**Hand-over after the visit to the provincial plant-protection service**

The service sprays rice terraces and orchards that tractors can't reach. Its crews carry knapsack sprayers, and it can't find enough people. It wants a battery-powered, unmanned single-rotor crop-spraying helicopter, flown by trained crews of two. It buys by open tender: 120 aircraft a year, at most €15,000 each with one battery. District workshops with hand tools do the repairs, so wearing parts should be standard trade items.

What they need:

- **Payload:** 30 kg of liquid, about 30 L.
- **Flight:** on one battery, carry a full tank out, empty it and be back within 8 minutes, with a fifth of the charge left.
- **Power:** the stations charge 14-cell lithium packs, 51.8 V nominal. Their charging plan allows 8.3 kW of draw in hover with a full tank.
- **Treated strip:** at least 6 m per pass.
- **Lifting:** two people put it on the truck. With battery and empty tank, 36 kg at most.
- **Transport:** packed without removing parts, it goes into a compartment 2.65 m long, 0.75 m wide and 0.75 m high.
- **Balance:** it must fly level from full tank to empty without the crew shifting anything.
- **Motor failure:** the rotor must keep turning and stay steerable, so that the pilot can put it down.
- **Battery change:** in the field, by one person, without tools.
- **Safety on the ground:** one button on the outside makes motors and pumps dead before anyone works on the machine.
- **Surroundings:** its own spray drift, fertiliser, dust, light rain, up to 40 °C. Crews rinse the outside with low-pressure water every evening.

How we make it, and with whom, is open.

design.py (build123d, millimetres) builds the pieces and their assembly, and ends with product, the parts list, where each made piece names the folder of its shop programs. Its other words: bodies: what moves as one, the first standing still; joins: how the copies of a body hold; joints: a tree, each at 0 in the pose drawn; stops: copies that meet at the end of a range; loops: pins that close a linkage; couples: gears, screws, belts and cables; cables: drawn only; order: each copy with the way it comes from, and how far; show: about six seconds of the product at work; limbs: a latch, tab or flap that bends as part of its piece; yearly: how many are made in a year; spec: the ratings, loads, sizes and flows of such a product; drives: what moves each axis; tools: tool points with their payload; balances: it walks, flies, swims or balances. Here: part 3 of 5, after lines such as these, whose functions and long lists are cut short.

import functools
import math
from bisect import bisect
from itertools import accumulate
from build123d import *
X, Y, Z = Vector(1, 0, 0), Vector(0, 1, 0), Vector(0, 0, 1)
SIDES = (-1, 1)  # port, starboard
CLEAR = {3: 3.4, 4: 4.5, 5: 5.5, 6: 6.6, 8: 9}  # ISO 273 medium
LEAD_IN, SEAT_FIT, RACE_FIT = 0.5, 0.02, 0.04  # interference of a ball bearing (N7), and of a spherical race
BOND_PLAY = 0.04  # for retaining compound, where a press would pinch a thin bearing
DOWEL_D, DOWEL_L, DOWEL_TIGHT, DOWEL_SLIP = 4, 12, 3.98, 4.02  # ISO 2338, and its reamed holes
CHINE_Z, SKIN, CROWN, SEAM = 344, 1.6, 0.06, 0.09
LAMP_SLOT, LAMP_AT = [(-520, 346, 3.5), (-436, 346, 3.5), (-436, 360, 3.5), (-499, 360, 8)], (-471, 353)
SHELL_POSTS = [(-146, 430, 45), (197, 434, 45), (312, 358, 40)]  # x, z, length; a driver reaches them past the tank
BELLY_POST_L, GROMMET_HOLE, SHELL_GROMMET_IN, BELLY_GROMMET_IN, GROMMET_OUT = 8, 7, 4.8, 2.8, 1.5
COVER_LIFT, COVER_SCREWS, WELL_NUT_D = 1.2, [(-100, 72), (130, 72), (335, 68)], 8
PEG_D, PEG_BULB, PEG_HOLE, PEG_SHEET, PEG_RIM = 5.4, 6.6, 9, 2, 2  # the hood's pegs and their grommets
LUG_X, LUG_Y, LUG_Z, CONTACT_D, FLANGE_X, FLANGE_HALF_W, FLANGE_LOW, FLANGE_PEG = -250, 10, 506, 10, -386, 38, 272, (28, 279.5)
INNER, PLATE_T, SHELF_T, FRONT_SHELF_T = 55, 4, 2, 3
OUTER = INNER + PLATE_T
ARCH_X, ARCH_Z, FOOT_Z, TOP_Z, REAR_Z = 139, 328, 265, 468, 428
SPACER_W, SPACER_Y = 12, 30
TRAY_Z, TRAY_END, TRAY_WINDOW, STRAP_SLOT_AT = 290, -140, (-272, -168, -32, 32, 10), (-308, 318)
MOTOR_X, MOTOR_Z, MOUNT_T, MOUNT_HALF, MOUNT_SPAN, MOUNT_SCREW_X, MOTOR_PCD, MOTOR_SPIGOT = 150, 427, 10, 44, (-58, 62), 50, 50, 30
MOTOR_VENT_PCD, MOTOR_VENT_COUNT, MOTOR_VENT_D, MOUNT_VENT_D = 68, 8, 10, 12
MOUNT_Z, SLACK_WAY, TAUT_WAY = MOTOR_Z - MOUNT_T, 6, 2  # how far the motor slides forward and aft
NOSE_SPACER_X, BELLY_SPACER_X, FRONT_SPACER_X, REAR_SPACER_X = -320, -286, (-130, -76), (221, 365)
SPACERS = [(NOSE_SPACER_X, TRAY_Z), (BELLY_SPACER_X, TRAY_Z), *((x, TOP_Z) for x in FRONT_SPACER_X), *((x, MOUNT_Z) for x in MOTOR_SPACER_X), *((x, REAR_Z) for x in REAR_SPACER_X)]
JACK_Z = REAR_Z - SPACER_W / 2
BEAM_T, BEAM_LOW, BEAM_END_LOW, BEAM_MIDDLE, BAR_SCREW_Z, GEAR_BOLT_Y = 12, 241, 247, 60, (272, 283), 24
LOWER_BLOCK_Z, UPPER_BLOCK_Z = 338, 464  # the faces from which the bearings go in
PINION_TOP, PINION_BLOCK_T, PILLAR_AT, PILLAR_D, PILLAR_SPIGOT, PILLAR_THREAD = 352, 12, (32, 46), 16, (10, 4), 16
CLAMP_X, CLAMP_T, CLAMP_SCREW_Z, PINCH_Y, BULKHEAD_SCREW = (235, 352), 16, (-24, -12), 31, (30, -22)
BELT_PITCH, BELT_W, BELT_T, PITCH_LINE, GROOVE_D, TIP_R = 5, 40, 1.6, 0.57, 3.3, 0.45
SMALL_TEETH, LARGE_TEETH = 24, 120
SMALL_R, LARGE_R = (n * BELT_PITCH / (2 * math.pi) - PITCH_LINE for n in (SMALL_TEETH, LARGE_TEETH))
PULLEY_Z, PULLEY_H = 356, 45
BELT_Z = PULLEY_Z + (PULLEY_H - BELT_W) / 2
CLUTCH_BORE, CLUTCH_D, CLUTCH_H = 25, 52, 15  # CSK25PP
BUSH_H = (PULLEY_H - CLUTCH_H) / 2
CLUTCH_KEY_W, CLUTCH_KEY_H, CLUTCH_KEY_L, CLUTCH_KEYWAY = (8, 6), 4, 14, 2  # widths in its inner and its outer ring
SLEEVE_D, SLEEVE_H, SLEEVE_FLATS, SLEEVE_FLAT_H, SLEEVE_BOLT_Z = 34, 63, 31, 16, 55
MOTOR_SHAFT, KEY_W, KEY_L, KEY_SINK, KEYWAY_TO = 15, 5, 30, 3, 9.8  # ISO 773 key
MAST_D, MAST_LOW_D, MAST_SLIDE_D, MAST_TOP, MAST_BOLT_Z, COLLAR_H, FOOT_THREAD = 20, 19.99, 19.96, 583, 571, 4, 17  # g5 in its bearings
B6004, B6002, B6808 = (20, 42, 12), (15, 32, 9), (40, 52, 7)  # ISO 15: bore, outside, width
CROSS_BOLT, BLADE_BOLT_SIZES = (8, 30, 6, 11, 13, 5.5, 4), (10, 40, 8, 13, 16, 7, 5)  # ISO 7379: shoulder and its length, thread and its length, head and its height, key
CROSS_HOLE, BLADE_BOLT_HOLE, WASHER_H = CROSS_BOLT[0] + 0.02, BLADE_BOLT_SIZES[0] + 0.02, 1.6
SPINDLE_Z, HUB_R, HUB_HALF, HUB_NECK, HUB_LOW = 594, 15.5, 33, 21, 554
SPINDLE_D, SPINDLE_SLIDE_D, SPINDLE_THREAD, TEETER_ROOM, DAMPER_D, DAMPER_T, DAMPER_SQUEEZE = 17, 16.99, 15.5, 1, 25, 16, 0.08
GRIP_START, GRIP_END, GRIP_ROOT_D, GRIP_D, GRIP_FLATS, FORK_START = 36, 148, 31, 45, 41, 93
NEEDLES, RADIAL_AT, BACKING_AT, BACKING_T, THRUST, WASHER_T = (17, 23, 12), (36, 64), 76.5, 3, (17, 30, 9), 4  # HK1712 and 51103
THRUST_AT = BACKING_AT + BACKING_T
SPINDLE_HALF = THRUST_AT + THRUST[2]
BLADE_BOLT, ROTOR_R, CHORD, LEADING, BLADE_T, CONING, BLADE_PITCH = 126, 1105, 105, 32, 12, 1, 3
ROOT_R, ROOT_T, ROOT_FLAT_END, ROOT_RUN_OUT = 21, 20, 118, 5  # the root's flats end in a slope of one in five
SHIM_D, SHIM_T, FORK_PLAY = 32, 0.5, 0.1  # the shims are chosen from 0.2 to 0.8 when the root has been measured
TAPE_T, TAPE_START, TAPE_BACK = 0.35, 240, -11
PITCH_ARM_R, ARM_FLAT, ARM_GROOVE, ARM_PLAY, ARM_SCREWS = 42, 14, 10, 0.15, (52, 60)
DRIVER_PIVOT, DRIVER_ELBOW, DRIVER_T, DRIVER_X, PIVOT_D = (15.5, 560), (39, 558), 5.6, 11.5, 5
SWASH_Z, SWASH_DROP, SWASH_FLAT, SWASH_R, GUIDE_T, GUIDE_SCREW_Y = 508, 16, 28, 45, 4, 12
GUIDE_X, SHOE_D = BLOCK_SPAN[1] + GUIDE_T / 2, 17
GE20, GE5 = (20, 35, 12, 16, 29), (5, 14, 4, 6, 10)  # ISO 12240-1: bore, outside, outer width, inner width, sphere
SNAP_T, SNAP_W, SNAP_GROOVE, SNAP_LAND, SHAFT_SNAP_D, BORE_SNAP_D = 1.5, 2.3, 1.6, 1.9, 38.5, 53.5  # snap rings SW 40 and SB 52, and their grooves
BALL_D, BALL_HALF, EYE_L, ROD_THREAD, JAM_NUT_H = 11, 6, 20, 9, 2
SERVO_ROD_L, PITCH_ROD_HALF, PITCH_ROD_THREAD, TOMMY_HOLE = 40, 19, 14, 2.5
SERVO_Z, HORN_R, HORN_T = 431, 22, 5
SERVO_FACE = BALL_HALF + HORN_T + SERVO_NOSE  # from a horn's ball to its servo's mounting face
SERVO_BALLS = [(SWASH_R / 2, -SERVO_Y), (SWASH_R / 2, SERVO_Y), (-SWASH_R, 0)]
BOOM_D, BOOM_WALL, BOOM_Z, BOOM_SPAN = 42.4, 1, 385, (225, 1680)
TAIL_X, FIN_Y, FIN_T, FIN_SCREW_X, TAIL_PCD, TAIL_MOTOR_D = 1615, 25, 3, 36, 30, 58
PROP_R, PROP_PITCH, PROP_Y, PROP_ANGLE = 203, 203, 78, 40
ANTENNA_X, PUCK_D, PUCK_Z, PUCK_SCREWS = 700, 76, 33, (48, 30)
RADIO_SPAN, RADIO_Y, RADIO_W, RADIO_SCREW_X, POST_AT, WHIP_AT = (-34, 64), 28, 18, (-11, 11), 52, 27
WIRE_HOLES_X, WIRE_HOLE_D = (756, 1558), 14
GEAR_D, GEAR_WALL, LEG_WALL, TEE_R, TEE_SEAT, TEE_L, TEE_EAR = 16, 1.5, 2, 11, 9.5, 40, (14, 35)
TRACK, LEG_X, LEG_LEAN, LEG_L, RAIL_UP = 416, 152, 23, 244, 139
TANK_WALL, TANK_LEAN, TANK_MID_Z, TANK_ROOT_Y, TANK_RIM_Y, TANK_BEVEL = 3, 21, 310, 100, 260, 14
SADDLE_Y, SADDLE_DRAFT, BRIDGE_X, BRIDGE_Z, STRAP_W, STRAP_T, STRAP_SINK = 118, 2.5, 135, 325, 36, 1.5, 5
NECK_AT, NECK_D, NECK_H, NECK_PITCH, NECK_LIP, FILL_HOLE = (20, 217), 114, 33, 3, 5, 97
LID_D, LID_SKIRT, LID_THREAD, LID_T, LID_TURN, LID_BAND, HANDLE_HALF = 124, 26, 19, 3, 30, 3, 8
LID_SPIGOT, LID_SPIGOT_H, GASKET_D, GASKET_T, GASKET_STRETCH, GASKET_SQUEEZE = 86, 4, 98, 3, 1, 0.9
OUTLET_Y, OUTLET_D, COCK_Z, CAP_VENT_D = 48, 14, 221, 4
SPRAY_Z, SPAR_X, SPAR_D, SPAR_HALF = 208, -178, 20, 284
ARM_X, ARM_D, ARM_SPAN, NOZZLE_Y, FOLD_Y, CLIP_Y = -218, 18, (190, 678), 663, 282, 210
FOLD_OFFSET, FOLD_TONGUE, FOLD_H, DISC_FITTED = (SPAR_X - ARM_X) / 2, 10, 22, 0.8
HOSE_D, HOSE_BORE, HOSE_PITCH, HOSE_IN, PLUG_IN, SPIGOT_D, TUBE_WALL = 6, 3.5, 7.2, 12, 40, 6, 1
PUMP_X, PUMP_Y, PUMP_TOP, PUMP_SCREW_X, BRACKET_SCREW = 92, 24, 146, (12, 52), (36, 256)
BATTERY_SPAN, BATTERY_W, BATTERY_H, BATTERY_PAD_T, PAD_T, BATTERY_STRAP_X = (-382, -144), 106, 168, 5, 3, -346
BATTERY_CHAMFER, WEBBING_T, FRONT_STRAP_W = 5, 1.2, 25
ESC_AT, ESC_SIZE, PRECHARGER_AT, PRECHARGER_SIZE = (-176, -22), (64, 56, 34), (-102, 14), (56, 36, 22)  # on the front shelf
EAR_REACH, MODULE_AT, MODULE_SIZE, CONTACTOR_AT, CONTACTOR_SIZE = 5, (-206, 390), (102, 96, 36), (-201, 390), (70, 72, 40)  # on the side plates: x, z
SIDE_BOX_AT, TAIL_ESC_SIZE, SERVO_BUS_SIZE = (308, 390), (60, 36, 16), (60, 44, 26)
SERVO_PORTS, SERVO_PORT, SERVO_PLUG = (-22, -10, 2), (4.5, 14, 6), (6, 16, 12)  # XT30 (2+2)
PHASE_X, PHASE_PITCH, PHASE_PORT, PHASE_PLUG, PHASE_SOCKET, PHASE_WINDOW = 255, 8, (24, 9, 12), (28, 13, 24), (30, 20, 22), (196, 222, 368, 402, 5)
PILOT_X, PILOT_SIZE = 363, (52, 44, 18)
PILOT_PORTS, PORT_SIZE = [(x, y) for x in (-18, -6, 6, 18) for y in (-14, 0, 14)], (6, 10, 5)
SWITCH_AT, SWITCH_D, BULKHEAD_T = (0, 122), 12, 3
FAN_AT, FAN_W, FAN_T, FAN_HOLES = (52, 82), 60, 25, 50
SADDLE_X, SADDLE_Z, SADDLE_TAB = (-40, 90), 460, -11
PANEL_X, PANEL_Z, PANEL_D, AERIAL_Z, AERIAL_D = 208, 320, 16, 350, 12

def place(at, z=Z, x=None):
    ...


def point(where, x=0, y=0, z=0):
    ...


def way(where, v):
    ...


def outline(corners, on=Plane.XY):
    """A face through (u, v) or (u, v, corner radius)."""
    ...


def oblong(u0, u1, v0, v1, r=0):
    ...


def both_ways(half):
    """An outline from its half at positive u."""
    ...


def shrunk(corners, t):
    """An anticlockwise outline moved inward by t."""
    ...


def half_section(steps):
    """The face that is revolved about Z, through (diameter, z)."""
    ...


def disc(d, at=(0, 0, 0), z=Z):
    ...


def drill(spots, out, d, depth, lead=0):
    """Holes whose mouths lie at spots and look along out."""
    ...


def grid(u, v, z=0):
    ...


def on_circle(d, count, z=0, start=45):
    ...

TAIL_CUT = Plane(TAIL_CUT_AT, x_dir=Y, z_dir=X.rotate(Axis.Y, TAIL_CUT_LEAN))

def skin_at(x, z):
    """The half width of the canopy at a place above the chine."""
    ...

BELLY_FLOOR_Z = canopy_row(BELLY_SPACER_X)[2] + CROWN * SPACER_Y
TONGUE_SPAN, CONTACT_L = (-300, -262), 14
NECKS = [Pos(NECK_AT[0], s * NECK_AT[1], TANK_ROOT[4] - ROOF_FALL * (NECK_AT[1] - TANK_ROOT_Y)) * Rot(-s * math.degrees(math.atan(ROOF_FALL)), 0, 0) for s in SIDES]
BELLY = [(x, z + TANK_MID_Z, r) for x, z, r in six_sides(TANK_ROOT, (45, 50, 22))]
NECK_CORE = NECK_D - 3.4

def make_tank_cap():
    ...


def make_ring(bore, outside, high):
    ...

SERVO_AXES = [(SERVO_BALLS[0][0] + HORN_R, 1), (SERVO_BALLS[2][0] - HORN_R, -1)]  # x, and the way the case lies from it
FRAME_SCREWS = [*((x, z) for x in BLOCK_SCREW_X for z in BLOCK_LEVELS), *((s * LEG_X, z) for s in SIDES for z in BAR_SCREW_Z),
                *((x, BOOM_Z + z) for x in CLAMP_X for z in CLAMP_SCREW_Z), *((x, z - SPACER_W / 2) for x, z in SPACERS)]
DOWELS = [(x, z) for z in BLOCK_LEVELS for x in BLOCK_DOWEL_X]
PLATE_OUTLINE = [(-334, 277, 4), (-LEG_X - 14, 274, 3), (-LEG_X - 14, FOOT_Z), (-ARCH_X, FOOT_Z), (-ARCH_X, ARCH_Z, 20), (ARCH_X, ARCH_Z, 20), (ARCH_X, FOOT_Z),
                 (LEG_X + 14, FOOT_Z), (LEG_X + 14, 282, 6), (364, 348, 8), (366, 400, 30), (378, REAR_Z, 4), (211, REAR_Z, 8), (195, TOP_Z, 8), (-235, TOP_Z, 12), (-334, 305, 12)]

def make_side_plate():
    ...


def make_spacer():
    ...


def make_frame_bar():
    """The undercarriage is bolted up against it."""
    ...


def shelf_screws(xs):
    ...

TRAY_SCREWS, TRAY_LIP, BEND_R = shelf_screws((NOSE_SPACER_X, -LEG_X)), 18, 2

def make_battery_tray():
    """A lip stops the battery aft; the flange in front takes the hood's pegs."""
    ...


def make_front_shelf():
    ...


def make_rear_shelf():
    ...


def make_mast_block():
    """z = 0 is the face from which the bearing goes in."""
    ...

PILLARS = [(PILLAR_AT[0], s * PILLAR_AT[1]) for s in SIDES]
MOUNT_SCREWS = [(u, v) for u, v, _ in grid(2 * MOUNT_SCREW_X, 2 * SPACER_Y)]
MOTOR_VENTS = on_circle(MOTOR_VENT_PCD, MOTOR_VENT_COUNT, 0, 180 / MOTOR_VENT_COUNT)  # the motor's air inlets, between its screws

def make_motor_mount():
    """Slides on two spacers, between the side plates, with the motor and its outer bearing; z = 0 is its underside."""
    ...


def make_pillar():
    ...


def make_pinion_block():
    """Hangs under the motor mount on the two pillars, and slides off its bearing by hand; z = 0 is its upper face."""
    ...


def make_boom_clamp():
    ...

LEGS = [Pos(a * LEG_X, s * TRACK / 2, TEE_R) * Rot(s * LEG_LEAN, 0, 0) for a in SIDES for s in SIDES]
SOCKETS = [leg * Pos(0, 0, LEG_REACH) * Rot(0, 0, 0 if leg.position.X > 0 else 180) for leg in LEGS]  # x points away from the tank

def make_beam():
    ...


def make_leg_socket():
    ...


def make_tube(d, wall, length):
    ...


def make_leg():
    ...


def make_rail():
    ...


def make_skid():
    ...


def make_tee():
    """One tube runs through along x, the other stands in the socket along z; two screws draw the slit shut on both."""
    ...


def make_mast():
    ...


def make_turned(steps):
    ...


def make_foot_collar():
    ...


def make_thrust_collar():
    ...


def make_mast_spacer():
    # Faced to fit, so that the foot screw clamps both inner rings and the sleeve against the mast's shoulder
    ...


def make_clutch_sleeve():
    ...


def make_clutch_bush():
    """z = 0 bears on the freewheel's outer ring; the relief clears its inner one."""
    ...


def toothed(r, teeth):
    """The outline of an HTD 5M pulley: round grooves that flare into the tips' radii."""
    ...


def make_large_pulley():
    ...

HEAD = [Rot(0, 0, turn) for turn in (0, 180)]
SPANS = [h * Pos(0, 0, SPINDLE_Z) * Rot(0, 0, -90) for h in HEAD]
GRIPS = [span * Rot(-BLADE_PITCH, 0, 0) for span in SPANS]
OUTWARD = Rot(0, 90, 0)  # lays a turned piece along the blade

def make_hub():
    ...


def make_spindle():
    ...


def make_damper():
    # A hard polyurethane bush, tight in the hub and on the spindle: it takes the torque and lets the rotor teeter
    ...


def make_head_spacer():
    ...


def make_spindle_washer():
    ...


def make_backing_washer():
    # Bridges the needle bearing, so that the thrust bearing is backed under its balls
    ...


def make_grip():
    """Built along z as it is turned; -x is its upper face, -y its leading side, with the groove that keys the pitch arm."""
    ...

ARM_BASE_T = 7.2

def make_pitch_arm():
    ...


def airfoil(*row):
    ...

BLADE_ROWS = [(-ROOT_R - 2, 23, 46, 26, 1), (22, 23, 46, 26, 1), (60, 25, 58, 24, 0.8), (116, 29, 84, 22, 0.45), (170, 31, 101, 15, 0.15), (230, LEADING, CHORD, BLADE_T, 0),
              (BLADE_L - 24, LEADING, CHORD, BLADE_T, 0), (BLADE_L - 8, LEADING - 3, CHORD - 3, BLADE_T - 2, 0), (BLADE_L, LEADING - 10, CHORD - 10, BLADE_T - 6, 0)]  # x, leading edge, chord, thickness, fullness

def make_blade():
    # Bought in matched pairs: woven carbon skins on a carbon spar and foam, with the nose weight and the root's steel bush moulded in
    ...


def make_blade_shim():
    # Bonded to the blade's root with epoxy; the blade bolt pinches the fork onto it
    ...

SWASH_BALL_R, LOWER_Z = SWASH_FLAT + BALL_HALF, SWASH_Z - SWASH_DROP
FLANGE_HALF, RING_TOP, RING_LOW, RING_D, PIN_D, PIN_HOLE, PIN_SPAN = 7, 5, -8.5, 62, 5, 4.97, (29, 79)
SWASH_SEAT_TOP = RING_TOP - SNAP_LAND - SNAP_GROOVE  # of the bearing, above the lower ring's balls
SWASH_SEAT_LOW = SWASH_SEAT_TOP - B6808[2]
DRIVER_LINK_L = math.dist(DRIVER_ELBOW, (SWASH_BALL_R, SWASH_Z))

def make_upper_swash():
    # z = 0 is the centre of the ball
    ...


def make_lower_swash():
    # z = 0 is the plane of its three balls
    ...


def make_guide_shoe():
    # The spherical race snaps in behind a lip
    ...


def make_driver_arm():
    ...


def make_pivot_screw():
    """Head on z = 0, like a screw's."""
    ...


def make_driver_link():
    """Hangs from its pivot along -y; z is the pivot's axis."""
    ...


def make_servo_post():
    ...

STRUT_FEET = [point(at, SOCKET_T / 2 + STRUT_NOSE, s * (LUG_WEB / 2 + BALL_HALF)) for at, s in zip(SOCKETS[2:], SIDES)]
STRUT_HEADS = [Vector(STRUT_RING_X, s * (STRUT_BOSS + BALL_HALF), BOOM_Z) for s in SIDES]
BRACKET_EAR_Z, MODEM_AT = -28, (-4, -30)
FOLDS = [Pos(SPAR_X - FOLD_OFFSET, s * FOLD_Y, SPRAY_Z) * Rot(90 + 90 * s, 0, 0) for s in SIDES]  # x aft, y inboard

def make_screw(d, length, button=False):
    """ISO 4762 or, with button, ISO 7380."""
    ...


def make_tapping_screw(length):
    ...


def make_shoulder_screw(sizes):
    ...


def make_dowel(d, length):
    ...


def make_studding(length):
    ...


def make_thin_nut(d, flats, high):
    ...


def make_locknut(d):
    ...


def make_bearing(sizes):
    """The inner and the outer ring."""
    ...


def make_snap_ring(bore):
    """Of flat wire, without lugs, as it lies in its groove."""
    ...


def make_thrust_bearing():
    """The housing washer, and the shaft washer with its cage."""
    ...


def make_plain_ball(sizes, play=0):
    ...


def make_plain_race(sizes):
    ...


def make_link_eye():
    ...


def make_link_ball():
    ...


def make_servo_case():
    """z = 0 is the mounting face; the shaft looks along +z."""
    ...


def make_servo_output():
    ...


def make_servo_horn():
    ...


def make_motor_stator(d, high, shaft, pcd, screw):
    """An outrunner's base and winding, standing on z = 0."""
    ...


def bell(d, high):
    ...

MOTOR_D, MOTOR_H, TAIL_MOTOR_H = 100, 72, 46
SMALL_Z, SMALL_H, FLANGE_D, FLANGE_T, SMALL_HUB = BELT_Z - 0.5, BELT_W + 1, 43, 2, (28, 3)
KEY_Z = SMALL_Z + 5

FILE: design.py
def make_main_stator():
    """With its pilot, and the ways through which the bell's fan draws air."""
    with BuildPart() as stator:
        add(make_motor_stator(MOTOR_D, MOTOR_H, MOTOR_SHAFT + 2, MOTOR_PCD, 5))
        add(make_ring(MOTOR_SHAFT + 2.1, MOTOR_SPIGOT - 0.03, 3).moved(Pos(0, 0, -3)))
        drill(MOTOR_VENTS, -Z, MOTOR_VENT_D, MOTOR_H)
    return stator.part


def make_main_bell():
    end, shoulder, journal = PINION_TOP - B6002[2] - MOTOR_Z, SMALL_Z + SMALL_H + FLANGE_T - MOTOR_Z, MOTOR_SHAFT + 0.01  # m5
    with BuildPart() as rotor:
        revolve(half_section([(0, end), (MOTOR_SHAFT - 1, end), (journal, end + 0.5), (journal, shoulder), (MOTOR_SHAFT + 2, shoulder), (MOTOR_SHAFT + 2, MOTOR_H * 0.89), *bell(MOTOR_D, MOTOR_H), (0, MOTOR_H)]), Axis.Z)
        drill(on_circle(58, 8, MOTOR_H), Z, 15, MOTOR_H * 0.12)
        extrude(outline(oblong(MOTOR_SHAFT / 2 - KEY_SINK, MOTOR_SHAFT, -KEY_W / 2, KEY_W / 2), Plane.XY.offset(KEY_Z - MOTOR_Z)), KEY_L, mode=Mode.SUBTRACT)
    return rotor.part

def make_small_pulley():
    top = SMALL_H + FLANGE_T
    with BuildPart() as pulley:
        extrude(toothed(SMALL_R, SMALL_TEETH), SMALL_H)
        extrude([disc(FLANGE_D, (0, 0, z)) for z in (-FLANGE_T, SMALL_H)], FLANGE_T)
        extrude(disc(SMALL_HUB[0], (0, 0, -FLANGE_T)), -SMALL_HUB[1])
        extrude(disc(MOTOR_SHAFT + 5, (0, 0, 0)), PINION_TOP - SMALL_Z)  # the bearing is warmed to 80 C and pushed up to it
        drill([(0, 0, top)], Z, MOTOR_SHAFT + BOND_PLAY, 2 * top, LEAD_IN)
        extrude(outline(oblong(0, KEYWAY_TO, -KEY_W / 2, KEY_W / 2)), top, both=True, mode=Mode.SUBTRACT)
    return pulley.part


def make_key(width, high, length):
    """Lies along z, with its underside on x = 0."""
    with BuildPart() as key:
        extrude(outline(oblong(0, high, -width / 2, width / 2)), length)
    return key.part


def make_freewheel():
    inner, outer = CLUTCH_KEY_W
    with BuildPart() as clutch:
        add(make_ring(CLUTCH_BORE, CLUTCH_D, CLUTCH_H))
        extrude([outline(oblong(0, CLUTCH_BORE / 2 + CLUTCH_KEYWAY, -inner / 2, inner / 2)), outline(oblong(CLUTCH_D / 2 - CLUTCH_KEYWAY, CLUTCH_D, -outer / 2, outer / 2))], CLUTCH_H, mode=Mode.SUBTRACT)
    return clutch.part


PROP_SEAT, PROP_HUB_T, PROP_SCREW = PROP_Y - FIN_Y - FIN_T, 8, 7.5


def make_tail_bell():
    with BuildPart() as rotor:
        revolve(half_section([(0, 2), (8, 2), (8, TAIL_MOTOR_H * 0.89), *bell(TAIL_MOTOR_D, TAIL_MOTOR_H), (24, TAIL_MOTOR_H), (24, PROP_SEAT), (6, PROP_SEAT), (6, PROP_SEAT + 5), (0, PROP_SEAT + 5)]), Axis.Z)
        drill([(s * PROP_SCREW, 0, PROP_SEAT) for s in SIDES], Z, 3, 9)
    return rotor.part


def make_propeller():
    """Flat-bottomed blades whose arched backs look toward the boom."""
    twist = lambda r: math.degrees(math.atan(PROP_PITCH / (2 * math.pi * r)))
    rows = [(10, 15, 5, 8), (28, 20, 5, 28), *((r, c, t, twist(r)) for r, c, t in ((58, 33, 4), (100, 34, 3.4), (150, 26, 2.5), (190, 15, 1.6), (PROP_R, 8, 1.2)))]  # radius, chord, thickness, twist
    lens = [Wire([Edge.make_three_point_arc((0, -c / 2, t / 3), (0, 0, -2 * t / 3), (0, c / 2, t / 3)), Edge.make_line((0, c / 2, t / 3), (0, -c / 2, t / 3))])
            .moved(Pos(r, 0, PROP_HUB_T / 2) * Rot(-angle, 0, 0)) for r, c, t, angle in rows]
    blade = Solid.make_loft(lens, ruled=True)
    with BuildPart() as propeller:
        extrude(disc(28), PROP_HUB_T)
        add([blade, blade.rotate(Axis.Z, 180)])
        drill([(0, 0, PROP_HUB_T)], Z, 6.05, PROP_HUB_T)
        drill([(s * PROP_SCREW, 0, PROP_HUB_T) for s in SIDES], Z, 3.2, PROP_HUB_T)
    return propeller.part


def band(wheels, out):
    """The outline round wheels (centre, radius), anticlockwise, out beyond them."""
    wheels, runs = [(Vector(c), r + out) for c, r in wheels], []
    for (a, p), (b, q) in zip(wheels, wheels[1:] + wheels[:1]):
        n = (b - a).normalized().rotate(Axis.Z, -math.degrees(math.acos((p - q) / (b - a).length)))
        runs.append((a + n * p, b + n * q))
    lines = [Edge.make_line(*run) for run in runs]
    return Face(Wire([e for line, after in zip(lines, lines[1:] + lines[:1]) for e in (line, Edge.make_tangent_arc(line @ 1, line % 1, after @ 0))]))


BELT_WHEELS = [((0, 0), LARGE_R), ((MOTOR_X, 0), SMALL_R)]


def make_belt():
    # Its back alone, without the teeth
    with BuildPart() as belt:
        extrude(band(BELT_WHEELS, BELT_T), BELT_W, dir=Z)
        extrude(band(BELT_WHEELS, 0), BELT_W, dir=Z, mode=Mode.SUBTRACT)
    return belt.part


def make_box(size, hole=0, reach=4, fins=0, fin_depth=None):
    """A potted unit, with a flange at each end if it is screwed down."""
    length, width, high = size
    with BuildPart() as box:
        with BuildSketch():
            RectangleRounded(length, width, 3)
        extrude(amount=high)
        if fins:
            with Locations((0, 0, high)):
                with GridLocations(0, (width - 4) / fins, 1, fins):
                    Box(length, 3, 2 * (fin_depth or high / 4), mode=Mode.SUBTRACT)
        if hole:
            extrude(outline(oblong(-length / 2 - 2 * reach, length / 2 + 2 * reach, -7, 7, 2)), 2)
            drill([(s * (length / 2 + reach), 0, 2) for s in SIDES], Z, hole, 2)
    return box.part


def make_main_controller():
    """With its own fan on the fins."""
    with BuildPart() as unit:
        add(make_box(ESC_SIZE, CLEAR[3], fins=7))
        extrude(outline(oblong(-20, 20, -20, 20, 3), Plane.XY.offset(ESC_SIZE[2])), 10)
        drill([(0, 0, ESC_SIZE[2] + 10)], Z, 37, 8)
        extrude(disc(18, (0, 0, ESC_SIZE[2])), 9)
    return unit.part


def make_pilot():
    with BuildPart() as unit:
        add(make_box(PILOT_SIZE))
        with Locations(*((x, y, PILOT_SIZE[2]) for x, y in PILOT_PORTS)):
            add(port_outline(PORT_SIZE, 0.05), mode=Mode.SUBTRACT)
    return unit.part


def port_outline(size, play):
    """A plug's nose, keyed by one cut corner."""
    u, v = size[0] / 2 + play, size[1] / 2 + play
    return Solid.extrude(outline([(-u, -v), (u, -v), (u, v - 2), (u - 2, v), (-u, v)]), -Z * size[2])


SIGNAL_PLUG, PANEL_BACK, PANEL_NOSE, PANEL_PLUG_L = (8, 12, 5), 10, 12, 24
SERVO_OUTLETS = [place((x, SERVO_BUS_SIZE[1] / 2, SERVO_BUS_SIZE[2] / 2), Y, X) for x in SERVO_PORTS]
PHASE_MOUTH = place((0, -PHASE_SOCKET[2] / 2, PHASE_SOCKET[1] / 2 + 1), -Y, X)


def make_plug(body, nose):
    with BuildPart() as plug:
        extrude(outline(oblong(-body[0] / 2, body[0] / 2, -body[1] / 2, body[1] / 2, 1)), body[2])
        add(port_outline(nose, 0))
    return plug.part


def make_servo_regulator():
    """With an outlet of its own for each servo."""
    with BuildPart() as unit:
        add(make_box(SERVO_BUS_SIZE, CLEAR[4], EAR_REACH, 6, 4))
        add([port_outline(SERVO_PORT, 0.05).moved(at) for at in SERVO_OUTLETS], mode=Mode.SUBTRACT)
    return unit.part


def make_phase_socket():
    """Screwed flat to a side plate, whose face is z = 0."""
    wide, high, long = PHASE_SOCKET
    with BuildPart() as socket:
        add(make_box((wide, long, high), CLEAR[4], EAR_REACH))
        add(port_outline(PHASE_PORT, 0.05).moved(PHASE_MOUTH), mode=Mode.SUBTRACT)
    return socket.part


def make_panel_socket(d):
    """z = 0 is the plate's outer face; the plug comes from inside, and a rib in the mouth keys it."""
    with BuildPart() as socket:
        revolve(half_section([(0, PANEL_BACK), (d - 2, PANEL_BACK), (d - 2, 2), (d + 4, 2), (d + 4, 0), (d, 0), (d, -PLATE_T - PANEL_NOSE), (0, -PLATE_T - PANEL_NOSE)]), Axis.Z)
        drill([(0, 0, -PLATE_T - PANEL_NOSE)], -Z, d - 4, 8, LEAD_IN)
        extrude(outline(oblong(d / 2 - 3.2, d / 2 - 1.5, -0.9, 0.9), Plane.XY.offset(-PLATE_T - PANEL_NOSE + 1)), 7)
    return socket.part


def make_panel_plug(d):
    """z = 0 is the socket's mouth."""
    with BuildPart() as plug:
        revolve(half_section([(0, 7.5), (d - 4.1, 7.5), (d - 4.1, 0), (d, 0), (d, 6), (d + 3, 6), (d + 3, -6), (d - 1, -7), (d - 3, -PANEL_PLUG_L), (0, -PANEL_PLUG_L)]), Axis.Z)
        extrude(outline(oblong(d / 2 - 3.3, d / 2 - 1.5, -1, 1)), 7.5, mode=Mode.SUBTRACT)
    return plug.part


def make_saddle():
    """Holds the leads that run along a side plate, whose face is z = 0; x runs with them."""
    with BuildPart() as saddle:
        extrude(outline(oblong(-12.5, 12.5, 0, 43, 2), Plane.YZ), 3, both=True)
        extrude(outline(oblong(-10.5, 10.5, 2, 41, 1), Plane.YZ), 3, both=True, mode=Mode.SUBTRACT)
        extrude(outline(oblong(SADDLE_TAB - 5, 0, -5, 5, 2)), 2)
        drill([(SADDLE_TAB, 0, 2)], Z, CLEAR[4], 2)
    return saddle.part


def make_fan():
    """Blows along z."""
    with BuildPart() as fan:
        with BuildSketch():
            RectangleRounded(FAN_W, FAN_W, 5)
            Circle(FAN_W / 2 - 1.5, mode=Mode.SUBTRACT)
            Circle(12)
            with GridLocations(FAN_HOLES, FAN_HOLES, 2, 2):
                Circle(CLEAR[4] / 2, mode=Mode.SUBTRACT)
        extrude(amount=-FAN_T)
        with PolarLocations(20, 7):
            with Locations(Pos(0, 0, -FAN_T / 2) * Rot(40, 0, 0)):
                Box(18, 1.2, 18)
    return fan.part


def make_lamp_socket():
    """z = 0 is the lug's front face, toward the hood."""
    return make_turned([(0, -12), (CONTACT_D, -12), (CONTACT_D, 0), (13, 0), (13, 1.5), (8, 1.5), (6, 0), (6, -7), (0, -7)])


def make_lamp_plug():
    return make_turned([(0, -6), (4.5, -6), (5.9, -5), (5.9, PEG_RIM), (CONTACT_D, PEG_RIM), (CONTACT_D, PEG_RIM + CONTACT_L), (0, PEG_RIM + CONTACT_L)])


BATTERY_Z, PLUG_X = TRAY_Z + SHELF_T + BATTERY_PAD_T, -288


def make_battery():
    with BuildPart() as pack:
        extrude(outline(oblong(-BATTERY_W / 2, BATTERY_W / 2, 0, BATTERY_H, 9), Plane.YZ.offset(BATTERY_SPAN[0])), BATTERY_SPAN[1] - BATTERY_SPAN[0])
        chamfer(pack.faces().sort_by(Axis.X)[0].edges(), BATTERY_CHAMFER)
        bow = both_ways([(46, 0), (46, 36, 12)])
        with BuildSketch(Plane((BATTERY_SPAN[0], 0, BATTERY_H / 2), x_dir=Y, z_dir=Z)):  # the carrying handle
            add(outline(bow))
            add(outline(oblong(-41, 41, -10, 28, 6)), mode=Mode.SUBTRACT)
        extrude(amount=8, both=True)
        drill([(PLUG_X, s * 8, BATTERY_H) for s in SIDES], Z, 7, 14)
    return pack.part


def make_battery_plug():
    with BuildPart() as plug:
        extrude(outline(oblong(-10, 18, -17, 17, 4)), 20)
        extrude([disc(7, (0, s * 8, 0)) for s in SIDES], -13)
    return plug.part


def make_battery_strap():
    loop = oblong(-BATTERY_W / 2, BATTERY_W / 2, TRAY_Z, BATTERY_Z + BATTERY_H)
    loop = [*loop[:2], *((u, v, 9) for u, v, _ in loop[2:])]
    with BuildPart() as strap:
        extrude(outline(shrunk(loop, -WEBBING_T), Plane.YZ), 10, both=True)
        extrude(outline(loop, Plane.YZ), 10, both=True, mode=Mode.SUBTRACT)
    return strap.part


def make_front_strap():
    """Round the battery's front, and through a slot in each side plate, behind which it is sewn back; z = 0 is its middle."""
    t, slot, (nose, _), side = WEBBING_T, STRAP_SLOT_AT[0] - 2, BATTERY_SPAN, BATTERY_W / 2
    half = [(nose, side - BATTERY_CHAMFER), (nose + BATTERY_CHAMFER, side), (PLATE_OUTLINE[0][0], OUTER), (slot, OUTER), (slot, INNER), (slot - 10, INNER), (slot - 10, INNER - t), (slot + t, INNER - t),
            (slot + t, OUTER + t), (PLATE_OUTLINE[0][0], OUTER + t), (nose + BATTERY_CHAMFER - t / 2, side + t), (nose - t, side - BATTERY_CHAMFER + t / 2)]
    with BuildPart() as strap:
        extrude(outline([*half, *((x, -y) for x, y in half[::-1])]), FRONT_STRAP_W / 2, both=True)
        extrude(outline(oblong(nose - 8, nose - t, -18, 18, 2)), FRONT_STRAP_W / 2 + 2, both=True)  # the buckle
    return strap.part


STRAP_SCREW_Z = BEAM_LOW - STRAP_T


def make_tank_strap():
    corner = shrunk(BELLY, STRAP_SINK)[0]
    back = both_ways([(corner[0] - 2, corner[1], corner[2]), (LEG_X - BEAM_T / 2 - 2, BEAM_LOW, 2 + STRAP_T), (LEG_X + BEAM_T / 2, BEAM_LOW), (LEG_X + BEAM_T / 2, BEAM_LOW + 20)])
    with BuildPart() as strap:
        extrude(outline(shrunk(back, -STRAP_T), Plane.XZ), STRAP_W / 2, both=True)
        extrude(outline(back, Plane.XZ), STRAP_W / 2, both=True, mode=Mode.SUBTRACT)
        extrude(outline(oblong(-LEG_X - BEAM_T / 2, LEG_X + BEAM_T / 2, 100, BEAM_LOW), Plane.XZ), STRAP_W, both=True, mode=Mode.INTERSECT)
        drill([(s * LEG_X, 0, STRAP_SCREW_Z) for s in SIDES], -Z, 5.2, STRAP_T)
    return strap.part


def make_post(length, stud, deep):
    """A hexagon standoff, M4 male and female."""
    with BuildPart() as post:
        with BuildSketch():
            RegularPolygon(3.5, 6, major_radius=False)
        extrude(amount=length)
        extrude(disc(4), -stud)
        drill([(0, 0, length)], Z, 4, deep)
    return post.part


def make_grommet(inside):
    """z = 0 is the skin's outside."""
    neck = GROMMET_HOLE - 0.1
    return make_turned([(4.1, -SKIN - inside), (12, -SKIN - inside), (12, -SKIN), (neck, -SKIN), (neck, 0), (9, 0), (9, GROMMET_OUT), (4.1, GROMMET_OUT)])


def make_peg_grommet():
    """z = 0 is the sheet's front face."""
    bore, back = PEG_D - 0.2, -PEG_SHEET - PEG_RIM
    return make_turned([(bore, back), (PEG_HOLE + 1, back), (PEG_HOLE + 2.4, -PEG_SHEET), (PEG_HOLE, -PEG_SHEET), (PEG_HOLE, 0), (13, 0), (13, PEG_RIM), (bore + 2, PEG_RIM), (bore, PEG_RIM - 1)])


def make_well_nut():
    """As it is drawn up, with its bulge behind the skin, whose outside is z = 0."""
    return make_turned([(4, -11), (WELL_NUT_D, -11), (WELL_NUT_D, -6), (WELL_NUT_D + 3, -SKIN - 1.5), (WELL_NUT_D, -SKIN), (WELL_NUT_D, 0), (11, 0), (11, COVER_LIFT), (4, COVER_LIFT)])


def make_edge_tape():
    """Wraps the blade's nose against erosion by spray and grit."""
    row = BLADE_ROWS[-3]
    section = Face(airfoil(TAPE_START, *row[1:]))
    with BuildPart() as tape:
        run_out = Vector(1, 0, math.tan(math.radians(CONING))) * (row[0] - TAPE_START - 2)
        add(Solid.extrude(Face(section.outer_wire().offset_2d(TAPE_T)), run_out))
        add(Solid.extrude(section, run_out), mode=Mode.SUBTRACT)
        split(bisect_by=Plane.XZ.offset(-TAPE_BACK))
    return tape.part


def make_wire_grommet():
    # As it sits in the boom, which runs along z
    r = BOOM_D / 2
    with BuildPart() as grommet:
        extrude(disc(WIRE_HOLE_D + 4, z=Y), BOOM_D)
        add(make_ring(2 * (r - BOOM_WALL - 1), 2 * (r + 1.2), 40).moved(Pos(0, 0, -20)), mode=Mode.INTERSECT)
        add(make_tube(BOOM_D, BOOM_WALL, 40).moved(Pos(0, 0, -20)) - Solid.make_cylinder(WIRE_HOLE_D / 2, BOOM_D, Plane.ZX), mode=Mode.SUBTRACT)
        drill([(0, BOOM_D, 0)], Y, WIRE_HOLE_D - 3, BOOM_D)
    return grommet.part


def make_hose_grommet():
    # In a spray arm's inner end
    bore, spigot = HOSE_PITCH + HOSE_D + 0.4, ARM_D - 2 * TUBE_WALL + 0.6
    return make_turned([(bore, 6), (bore, -2, 1), (ARM_D, -2, 0.5), (ARM_D, 0), (spigot, 0), (spigot, 6)])


def make_vent_valve():
    # Lets air into the tank and no liquid out; z = 0 is the cap's underside
    stem = CAP_VENT_D + 0.4
    return make_turned([(0, -7), (2, -7), (4, -1), (7, -1), (7, 0), (stem, 0), (stem, LID_T), (5.5, LID_T), (stem, LID_T + 1), (2, LID_T + 1), (2, -2), (0, -6)])


def make_disc_spring():
    # As fitted; free it is 1.1 high and gives 800 N
    return make_turned([(15, 0), (15, 0.7), (8, DISC_FITTED), (5.2, DISC_FITTED), (5.2, DISC_FITTED - 0.7), (13, 0)])


def make_lamp():
    return make_turned([(0, -12), (10, -12), (10, 2, 4.5), (0, 2)])


def make_switch():
    return make_turned([(0, -16), (SWITCH_D, -16), (SWITCH_D, 0), (16, 0), (16, 2, 1), (10, 2), (10, 4, 1), (0, 4)])


def make_filler_neck():
    spigot, bore = FILL_HOLE - 1, FILL_HOLE - 9
    return make_turned([(bore, -TANK_WALL), (spigot, -TANK_WALL), (spigot, 0), (NECK_D + 6, 0), (NECK_D + 6, 3), (NECK_D, 3), (NECK_D, NECK_H - NECK_LIP), (NECK_CORE - 1, NECK_H - NECK_LIP), (NECK_CORE - 1, NECK_H), (bore, NECK_H)])


RUBBER_BORE = GEAR_D - 1  # before it is stretched onto the tube


def make_skid_cap():
    return make_turned([(RUBBER_BORE, -12), (GEAR_D + 3, -12), (GEAR_D + 3, 2.5, 2.5), (0, 2.5), (0, 0), (RUBBER_BORE, 0)])


def make_puck():
    with BuildPart() as puck:
        revolve(half_section([(0, 0), (PUCK_D, 0, 2), (PUCK_D, 9, 4), (PUCK_D / 2, 11), (0, 11)]), Axis.Z)
        drill(grid(*PUCK_SCREWS), -Z, 3, 7)
    return puck.part


RADIO_MID, RADIO_HALF = -RADIO_Y - RADIO_W / 2, 14


def make_radio():
    # Radio, modem and beacon as one piece
    with BuildPart() as radio:
        extrude(outline(oblong(*RADIO_SPAN, -RADIO_HALF, RADIO_HALF, 4), Plane.XZ.offset(RADIO_Y)), RADIO_W)
        extrude(disc(32, (MODEM_AT[0], -RADIO_Y, -24), -Y), RADIO_W - 2)
        extrude(disc(2.5, (MODEM_AT[0], RADIO_MID, -62)), 24)
        drill([(x, -RADIO_Y - RADIO_W, 0) for x in RADIO_SCREW_X], -Y, 3.2, RADIO_W)
        drill([(x, -RADIO_Y - RADIO_W, 0) for x in RADIO_SCREW_X], -Y, 6.5, RADIO_W - 3.5)
        drill([(POST_AT, RADIO_MID, RADIO_HALF)], Z, 6, 8)
        drill([(WHIP_AT, RADIO_MID, -RADIO_HALF)], -Z, 6, 8)
    return radio.part


def make_post_antenna():
    return make_turned([(0, -7), (6, -7), (6, 0), (18, 0), (26, 4), (26, 18), (23, 20), (23, 53, 2), (0, 53)])


def make_whip():
    return make_turned([(0, -7), (6, -7), (6, 0), (9, 0), (9, 34), (3, 42), (3, 172), (4.5, 173), (4.5, 184, 2), (0, 184)])


NOZZLE_DROP, CAP_SPLAY = 76, 42


def make_nozzle_body():
    """On the arm's axis; y looks inboard."""
    # Its spigot and O-ring, which seal it in the arm's hole, are left out
    valve = Vector(0, 1, 0.45).normalized()
    with BuildPart() as body:
        extrude(outline(oblong(-14, 14, -14, 15, 6), Plane.XZ), 13, both=True)
        extrude(outline(oblong(10, 27, -8, 10, 2), Plane.XZ), 7, both=True)
        extrude(disc(16), -NOZZLE_DROP + 14)
        extrude(disc(23, (0, 0, -57)), -17)
        extrude(disc(15, (0, 0, -46), valve), 20)
        with BuildSketch(Plane(Vector(0, 0, -46) + valve * 17, x_dir=X, z_dir=valve)):  # the diaphragm's lobed nut
            Circle(14)
            with PolarLocations(13, 6):
                Circle(3)
        extrude(amount=15)
        extrude(disc(9, (0, 0, -34), -Y), 13)
        extrude(disc(17, (0, 0, -72)), -10)
        for s in SIDES:
            extrude(disc(15, (0, 0, -NOZZLE_DROP), (-Z).rotate(Axis.Y, s * CAP_SPLAY)), 20)
        drill([(0, 13, 0)], Y, ARM_D, 26)
        with Locations((18, 0, 1)):
            Box(20, 26, 4, mode=Mode.SUBTRACT)
        drill([(21, 0, 10)], Z, 4.2, 8)
        drill([(21, 0, 1)], Z, 4, 9)
        drill([(0, 0, 0)], Z, 5, NOZZLE_DROP)
        for s in SIDES:
            drill([(0, 0, -NOZZLE_DROP)], Z.rotate(Axis.Y, s * CAP_SPLAY), 4, 20)
    return body.part


def make_nozzle_cap():
    with BuildPart() as cap:
        revolve(half_section([(15, 16), (24, 16), (26, 20), (26, 32, 2), (15, 35), (10, 39), (1.5, 39), (1.5, 24), (4, 20), (15, 20)]), Axis.Z)
        extrude(outline(oblong(-3, 3, -18, 18, 2), Plane.XY.offset(20.5)), 12)
        with BuildSketch(Plane.XY.offset(21)):  # ribs for the fingers
            with PolarLocations(12.6, 12):
                Circle(1.2)
        extrude(amount=9)
        drill([(0, 0, 39)], Z, 1.5, 19)
    return cap.part


def make_outlet():
    """z = 0 is the tank's underside."""
    with BuildPart() as elbow:
        revolve(half_section([(0, 14), (OUTLET_D, 14), (OUTLET_D, 0), (26, 0), (26, -4), (15, -4), (15, -29, 3), (0, -29)]), Axis.Z)
        extrude(disc(8, (0, 0, -20), X), 22)
        drill([(0, 0, 14)], Z, 9, 37)
        drill([(22, 0, -20)], X, 5.5, 22)
    return elbow.part


def make_cock():
    with BuildPart() as cock:
        revolve(half_section([(0, -4), (10, -4), (10, 0), (18, 0), (18, 14, 2), (0, 14)]), Axis.Z)
        extrude(outline(oblong(-3, 26, 2, 6, 1.5), Plane.XY.offset(10)), 6)
    return cock.part


PUMP_SIZE, PUMP_L, PUMP_PORTS = 40, 74, (-9, -29)


def make_pump():
    """Hangs under z = 0 and runs aft from x = 0."""
    with BuildPart() as pump:
        extrude(outline(oblong(-PUMP_SIZE / 2, PUMP_SIZE / 2, -PUMP_SIZE, 0, 6), Plane.YZ), 30)
        extrude(disc(PUMP_SIZE - 4, (0, 0, -PUMP_SIZE / 2), X), PUMP_L)
        extrude(outline(oblong(0, PUMP_SCREW_X[1] + 7, -7, 7)), -10)
        extrude(disc(8, (0, 0, PUMP_PORTS[0]), -X), 12)
        drill([(x, 0, 0) for x in PUMP_SCREW_X], Z, 4, 8)
        drill([(0, 0, PUMP_PORTS[1])], -X, 10, 9)
    return pump.part


METER_L = 30


def make_flow_meter():
    # The meter and its push-in Y fitting as one piece
    with BuildPart() as meter:
        revolve(half_section([(0, -8), (10, -8), (10, 0), (17, 0), (17, METER_L, 2), (0, METER_L)]), Axis.Z)
        extrude([disc(HOSE_D, (s * HOSE_PITCH / 2, 0, METER_L)) for s in SIDES], 8)
    return meter.part


# ---------------------------------------------------------------- where the copies lie
def on_plates(spots, y=OUTER):
    """Looking outward, the port side first."""
    return [place((x, s * y, z), Y * s) for s in SIDES for x, z, *_ in spots]


def link(a, axis_a, b, axis_b):
    """The places of a link's two eyes, its two balls and its rod."""
    along = (b - a).normalized()
    eyes = [place(p, n - along * n.dot(along), along * s) for p, n, s in ((a, axis_a, 1), (b, axis_b, -1))]
    return eyes, [place(a, axis_a), place(b, axis_b)], place((a + b) / 2, along)


SIDE_ON = Rot(90, 0, 0)  # stands a flat piece in the side view
DRIVE_AT = Pos(MOTOR_X, 0, 0)
BLOCKS = [Pos(0, 0, LOWER_BLOCK_Z) * Rot(180, 0, 0), Pos(0, 0, UPPER_BLOCK_Z)]
MAST_BEARINGS = [at * Pos(0, 0, -B6004[2]) for at in BLOCKS]
CLUTCH_KEY_Z = PULLEY_Z + (PULLEY_H - CLUTCH_KEY_L) / 2
PINION_BEARING = DRIVE_AT * Pos(0, 0, PINION_TOP - B6002[2])
PILLAR_ENDS = [DRIVE_AT * place((x, y, z), out) for z, out in ((MOTOR_Z, Z), (PINION_TOP - PINION_BLOCK_T, -Z)) for x, y in PILLARS]
CROSS_BOLTS = [(SLEEVE_FLATS / 2, PULLEY_Z + SLEEVE_BOLT_Z), (HUB_R, MAST_BOLT_Z)]
BLADES = [at * Pos(BLADE_BOLT, 0, 0) for at in GRIPS]
SERVOS = [place((SERVO_AXES[0][0], -OUTER, SERVO_Z), Y, X), place((SERVO_AXES[0][0], OUTER, SERVO_Z), -Y, X), place((SERVO_AXES[1][0], SERVO_FACE, SERVO_Z), -Y, -X)]
SERVO_LINKS = [link(Vector(x, y, SERVO_Z), way(at, Z), Vector(x, y, LOWER_Z), Y * (1 if y > 0 else -1)) for (x, y), at in zip(SERVO_BALLS, SERVOS)]
PITCH_LINKS = [link(point(h, -SWASH_BALL_R, 0, SWASH_Z), way(h, -X), point(g, 0, -PITCH_ARM_R), way(g, -X)) for h, g in zip(HEAD, GRIPS)]
DRIVER_BALLS = [h * place((-DRIVER_X, -SWASH_BALL_R, SWASH_Z), -Y) for h in HEAD]
SHOE = place((GUIDE_X, 0, LOWER_Z), X)
ARM_WAY = Vector(0, DRIVER_PIVOT[0] - DRIVER_ELBOW[0], DRIVER_ELBOW[1] - DRIVER_PIVOT[1]).normalized()
LINK_WAY = Vector(0, SWASH_BALL_R - DRIVER_ELBOW[0], DRIVER_ELBOW[1] - SWASH_Z).normalized()
DRIVER_ARMS = [h * place((-HUB_R - 0.2, -DRIVER_PIVOT[0], DRIVER_PIVOT[1]), -X, ARM_WAY) for h in HEAD]
DRIVER_LINKS = [h * place((-DRIVER_X, -DRIVER_ELBOW[0], DRIVER_ELBOW[1]), -X, LINK_WAY.cross(-X)) for h in HEAD]
DRIVER_EYES = [at * place((0, -DRIVER_LINK_L, 0), X, Y) for at in DRIVER_LINKS]
STRUTS = [link(a, way(at, Y * s), b, Y * s) for a, b, at, s in zip(STRUT_FEET, STRUT_HEADS, SOCKETS[2:], SIDES)]
EYES = [*(e for l in SERVO_LINKS for e in l[0]), *(l[0][0] for l in PITCH_LINKS), *DRIVER_EYES, *(e for l in STRUTS for e in l[0])]
BALLS = [*(b for l in SERVO_LINKS for b in l[1]), *(l[1][0] for l in PITCH_LINKS), *DRIVER_BALLS, *(b for l in STRUTS for b in l[1])]
UPPER_EYES, UPPER_BALLS = ([l[k][1] for l in PITCH_LINKS] for k in (0, 1))
AT_EYE = place((EYE_L, 0, 0), X)
GRIP_BEARINGS = [g * OUTWARD * Pos(0, 0, z) for g in GRIPS for z in RADIAL_AT]
SKID_TEES = LEGS
RAIL_TEES = [leg * place((0, 0, RAIL_UP), X * (1 if leg.position.X < 0 else -1), Z) for leg in LEGS]
SKIDS = [Pos(0, s * TRACK / 2, TEE_R) for s in SIDES]
RAILS = [place(point(leg, z=RAIL_UP) + X * LEG_X, X) for leg in LEGS[:2]]
CAP_SEATS = [n * Pos(0, 0, NECK_H) for n in NECKS]
CAPS = [at * Pos(0, 0, GASKET_T - GASKET_SQUEEZE) * Rot(0, 0, -LID_TURN) for at in CAP_SEATS]
BOOM = place((BOOM_SPAN[0], 0, BOOM_Z), X, -Z)
TAIL_MOTOR = place((TAIL_X, FIN_Y + FIN_T, BOOM_Z), Y, X)
TAIL_ROTOR = TAIL_MOTOR * Rot(0, 0, PROP_ANGLE)
ANTENNA = Pos(ANTENNA_X, 0, BOOM_Z)
SPRAY_ARMS = [place((ARM_X, s * ARM_SPAN[0], SPRAY_Z), Y * s, -Z) for s in SIDES]
RESTS = [at * Pos(0, FOLD_Y - CLIP_Y, 0) for at in FOLDS]
NOZZLES = [Pos(ARM_X, s * NOZZLE_Y, SPRAY_Z) * Rot(0, 0, 90 + 90 * s) for s in SIDES]
PUMPS = [Pos(PUMP_X, s * PUMP_Y, PUMP_TOP) for s in SIDES]
FRONT_DECK, REAR_DECK = TOP_Z + FRONT_SHELF_T, REAR_Z + SHELF_T
SHELL_GROMMETS = [place((x, s * min(OUTER + length + SHELL_GROMMET_IN + SKIN - 0.4, skin_at(x, z)), z), Y * s) for s in SIDES for x, z, length in SHELL_POSTS]
BELLY_GROMMETS = [place((BELLY_SPACER_X, s * SPACER_Y, BELLY_FLOOR_Z + 0.2), -Z) for s in SIDES]
HOOD_GROMMETS = [*(place((FLANGE_X, s * FLANGE_PEG[0], FLANGE_PEG[1]), -X) for s in SIDES), place((LUG_X, -LUG_Y, LUG_Z), -X)]
CONTACT = place((LUG_X, LUG_Y, LUG_Z), -X)
PANELS, AERIAL = [place((PANEL_X, s * OUTER, PANEL_Z), Y * s, X) for s in SIDES], place((PANEL_X, -OUTER, AERIAL_Z), -Y, X)
SERVO_BUS, PHASES = place((SIDE_BOX_AT[0], -OUTER, SIDE_BOX_AT[1]), -Y, X), place((PHASE_X, OUTER, BOOM_Z), Y, Z)
PILOT_PLUGS = [port for port in PILOT_PORTS if port != (6, 14)]  # that one is spare

FANS = [Location(TAIL_CUT) * Pos(s * FAN_AT[0], FAN_AT[1], -BULKHEAD_T) for s in SIDES]
PILOT = Pos(PILOT_X, 0, REAR_DECK + PAD_T)
COVER_FACE, COVER_WASHER_T = COVER_LIFT + SKIN, 1.5
LAMPS = [place((LAMP_AT[0], s * skin_at(*LAMP_AT), LAMP_AT[1]), Y * s) for s in SIDES]

if __name__ == "__main__":
    side_plate, spacer, mast_block, beam, boom_clamp = make_side_plate(), make_spacer(), make_mast_block(), make_beam(), make_boom_clamp()
    mast_inner, mast_outer = make_bearing(B6004)
    pinion_inner, pinion_outer = make_bearing(B6002)
    swash_inner, swash_outer = make_bearing(B6808)
    thrust_seat, thrust_race = make_thrust_bearing()
    grip, pitch_arm, blade, damper, head_spacer = make_grip(), make_pitch_arm(), make_blade(), make_damper(), make_head_spacer()
    eye, ball, pivot_screw, driver_arm, driver_link = make_link_eye(), make_link_ball(), make_pivot_screw(), make_driver_arm(), make_driver_link()
    servo_case, servo_output, servo_horn, servo_rod, servo_post = make_servo_case(), make_servo_output(), make_servo_horn(), make_studding(SERVO_ROD_L), make_servo_post()
    tee, leg, socket, skid, skid_cap, rail = make_tee(), make_leg(), make_leg_socket(), make_skid(), make_skid_cap(), make_rail()
    tank_cap, nozzle_body, nozzle_cap = make_tank_cap(), make_nozzle_body(), make_nozzle_cap()
    m3x6, m4x8, m4x10, m4x12, m4x16, m5x14 = (make_screw(d, l, True) for d, l in ((3, 6), (4, 8), (4, 10), (4, 12), (4, 16), (5, 14)))
    cap4x16, cap4x20, cap4x40, cap5x16, cap5x30, cap6x20 = (make_screw(d, l) for d, l in ((4, 16), (4, 20), (4, 40), (5, 16), (5, 30), (6, 20)))
    jam_nut, signal_plug = make_thin_nut(4, 7, JAM_NUT_H), make_plug(SIGNAL_PLUG, PORT_SIZE)
    nut5, nut6, short_tapping, tapping = make_locknut(5), make_locknut(6), make_tapping_screw(9.5), make_tapping_screw(13)

    assembly = Compound(children=[
        *[Pos(0, y, 0) * SIDE_ON * side_plate for y in (-INNER, OUTER)],  # Side plate
        *[at * m5x14 for at in on_plates(FRAME_SCREWS)],  # Frame screw
        *[Pos(x, 0, z) * spacer for x, z in SPACERS],  # Spacer
        *[Pos(s * LEG_X, 0, 0) * make_frame_bar() for s in SIDES],  # Frame bar
        *[at * mast_block for at in BLOCKS],  # Mast block
        *[at * make_dowel(DOWEL_D, DOWEL_L) for at in on_plates(DOWELS, OUTER - DOWEL_L)],  # Block dowel
        *[at * mast_outer for at in MAST_BEARINGS],  # Mast bearing outer
        *[at * mast_inner for at in MAST_BEARINGS],  # Mast bearing inner
        *[Pos(x, 0, BOOM_Z) * boom_clamp for x in CLAMP_X],  # Boom clamp
        *[Pos(x, PINCH_Y, BOOM_Z + 12) * make_screw(5, 20) for x in CLAMP_X],  # Pinch screw
        Pos(0, 0, TRAY_Z) * make_battery_tray(),  # Battery tray-1
        Pos(0, 0, TOP_Z) * make_front_shelf(),  # Front shelf-1
        Pos(0, 0, REAR_Z) * make_rear_shelf(),  # Rear shelf-1
        *[Pos(x, y, z) * m4x8 for spots, z in ((TRAY_SCREWS, TRAY_Z + SHELF_T), (shelf_screws(FRONT_SPACER_X), FRONT_DECK), (shelf_screws(REAR_SPACER_X), REAR_DECK)) for x, y in spots],  # Shelf screw

        DRIVE_AT * Pos(0, 0, MOUNT_Z) * make_motor_mount(),  # Motor mount-1
        *[DRIVE_AT * Pos(x, y, MOTOR_Z) * make_ring(4.3, 9, 0.8) for x, y in MOUNT_SCREWS],  # Mount washer
        *[DRIVE_AT * Pos(x, y, MOTOR_Z + 0.8) * cap4x20 for x, y in MOUNT_SCREWS],  # Mount screw
        place((REAR_SPACER_X[0] + SPACER_W / 2, 0, JACK_Z), X) * make_screw(5, 25),  # Jack screw-1
        DRIVE_AT * Pos(0, 0, MOTOR_Z) * make_main_stator(),  # Main motor stator-1
        DRIVE_AT * Pos(0, 0, MOTOR_Z) * make_main_bell(),  # Main motor rotor-1
        *[DRIVE_AT * place(p, -Z) * cap5x16 for p in on_circle(MOTOR_PCD, 4, MOUNT_Z)],  # Motor screw
        DRIVE_AT * Pos(MOTOR_SHAFT / 2 - KEY_SINK, 0, KEY_Z) * make_key(KEY_W, KEY_W, KEY_L),  # Key-1
        DRIVE_AT * Pos(0, 0, SMALL_Z) * make_small_pulley(),  # Small pulley-1
        *[DRIVE_AT * Pos(x, y, (MOUNT_Z + PINION_TOP) / 2) * make_pillar() for x, y in PILLARS],  # Pillar
        *[at * cap6x20 for at in PILLAR_ENDS],  # Pillar screw
        DRIVE_AT * Pos(0, 0, PINION_TOP) * make_pinion_block(),  # Pinion block-1
        PINION_BEARING * pinion_outer,  # Pinion bearing outer-1
        PINION_BEARING * pinion_inner,  # Pinion bearing inner-1
        Pos(0, 0, BELT_Z) * make_belt(),  # Belt-1
        Pos(0, 0, PULLEY_Z) * make_large_pulley(),  # Large pulley-1
        Pos(0, 0, PULLEY_Z + BUSH_H) * make_freewheel(),  # Freewheel-1
        Pos(MAST_D / 2 + 0.05, 0, CLUTCH_KEY_Z) * make_key(CLUTCH_KEY_W[0], CLUTCH_KEY_H, CLUTCH_KEY_L),  # Inner key-1
        Pos(CLUTCH_D / 2 - CLUTCH_KEYWAY, 0, CLUTCH_KEY_Z) * make_key(CLUTCH_KEY_W[1], CLUTCH_KEY_H, CLUTCH_KEY_L),  # Outer key-1
        *[place((0, 0, PULLEY_Z + PULLEY_H / 2 + s * CLUTCH_H / 2), Z * s) * make_clutch_bush() for s in SIDES],  # Clutch bush
        Pos(0, 0, PULLEY_Z) * make_clutch_sleeve(),  # Clutch sleeve-1
        Pos(0, 0, LOWER_BLOCK_Z + B6004[2]) * make_thrust_collar(),  # Thrust collar-1
        Pos(0, 0, PULLEY_Z + SLEEVE_H) * make_mast_spacer(),  # Mast spacer-1
        make_mast(),  # Mast-1
        Pos(0, 0, LOWER_BLOCK_Z - 5) * make_foot_collar(),  # Foot collar-1
        place((0, 0, LOWER_BLOCK_Z - 5), -Z) * make_screw(8, 20, True),  # Foot screw-1
        *[place((-x, 0, z), -X) * make_shoulder_screw(CROSS_BOLT) for x, z in CROSS_BOLTS],  # Cross bolt
        *[place((x, 0, z), X) * make_ring(6.4, 12, WASHER_H) for x, z in CROSS_BOLTS],  # Cross washer
        *[place((x + WASHER_H, 0, z), X) * nut6 for x, z in CROSS_BOLTS],  # Cross nut

        Pos(0, 0, SPINDLE_Z) * make_hub(),  # Hub-1
        SPANS[0] * OUTWARD * make_spindle(),  # Spindle-1
        *[at * OUTWARD * Pos(0, 0, HUB_HALF - DAMPER_T) * damper for at in SPANS],  # Damper
        *[at * OUTWARD * Pos(0, 0, HUB_HALF) * head_spacer for at in SPANS],  # Head spacer
        *[at * OUTWARD * grip for at in GRIPS],  # Grip
        *[at * make_ring(NEEDLES[0] + 0.02, *NEEDLES[1:]) for at in GRIP_BEARINGS],  # Grip bearing
        *[at * OUTWARD * Pos(0, 0, BACKING_AT) * make_backing_washer() for at in GRIPS],  # Backing washer
        *[at * OUTWARD * Pos(0, 0, THRUST_AT) * thrust_seat for at in GRIPS],  # Thrust bearing seat
        *[at * OUTWARD * Pos(0, 0, THRUST_AT) * thrust_race for at in GRIPS],  # Thrust bearing race
        *[at * OUTWARD * Pos(0, 0, SPINDLE_HALF) * make_spindle_washer() for at in SPANS],  # Spindle washer
        *[at * OUTWARD * Pos(0, 0, SPINDLE_HALF + WASHER_T) * make_screw(8, 16) for at in SPANS],  # Spindle screw
        *[at * pitch_arm for at in GRIPS],  # Pitch arm
        *[at * place((x, -ARM_FLAT - ARM_BASE_T, 0), -Y) * m4x12 for at in GRIPS for x in ARM_SCREWS],  # Arm screw
        *[at * blade for at in BLADES],  # Blade
        *[at * make_edge_tape() for at in BLADES],  # Edge tape
        *[at * Pos(0, 0, z) * make_blade_shim() for at in BLADES for z in (-ROOT_T / 2 - SHIM_T, ROOT_T / 2)],  # Blade shim
        *[at * Pos(0, 0, GRIP_FLATS / 2) * make_shoulder_screw(BLADE_BOLT_SIZES) for at in BLADES],  # Blade bolt
        *[at * place((0, 0, -GRIP_FLATS / 2), -Z) * make_ring(8.4, 16, WASHER_H) for at in BLADES],  # Blade washer
        *[at * place((0, 0, -GRIP_FLATS / 2 - WASHER_H), -Z) * make_locknut(8) for at in BLADES],  # Blade nut

        Pos(0, 0, SWASH_Z) * make_plain_ball(GE20),  # Swash ball-1
        Pos(0, 0, SWASH_Z) * make_plain_race(GE20),  # Swash race-1
        Pos(0, 0, SWASH_Z) * make_upper_swash(),  # Upper swash ring-1
        Pos(0, 0, LOWER_Z + SWASH_SEAT_LOW) * swash_inner,  # Swash bearing inner-1
        Pos(0, 0, LOWER_Z + SWASH_SEAT_LOW) * swash_outer,  # Swash bearing outer-1
        Pos(0, 0, LOWER_Z + SWASH_SEAT_LOW - SNAP_GROOVE) * make_snap_ring(SHAFT_SNAP_D),  # Inner snap ring-1
        Pos(0, 0, LOWER_Z + SWASH_SEAT_TOP + SNAP_GROOVE - SNAP_T) * make_snap_ring(BORE_SNAP_D - 2 * SNAP_W),  # Outer snap ring-1
        Pos(0, 0, LOWER_Z) * make_lower_swash(),  # Lower swash ring-1
        place((PIN_SPAN[0], 0, LOWER_Z), X) * make_dowel(PIN_D, PIN_SPAN[1] - PIN_SPAN[0]),  # Guide pin-1
        SHOE * make_plain_ball(GE5, 0.03),  # Guide ball-1
        SHOE * make_plain_race(GE5),  # Guide race-1
        SHOE * make_guide_shoe(),  # Guide shoe-1
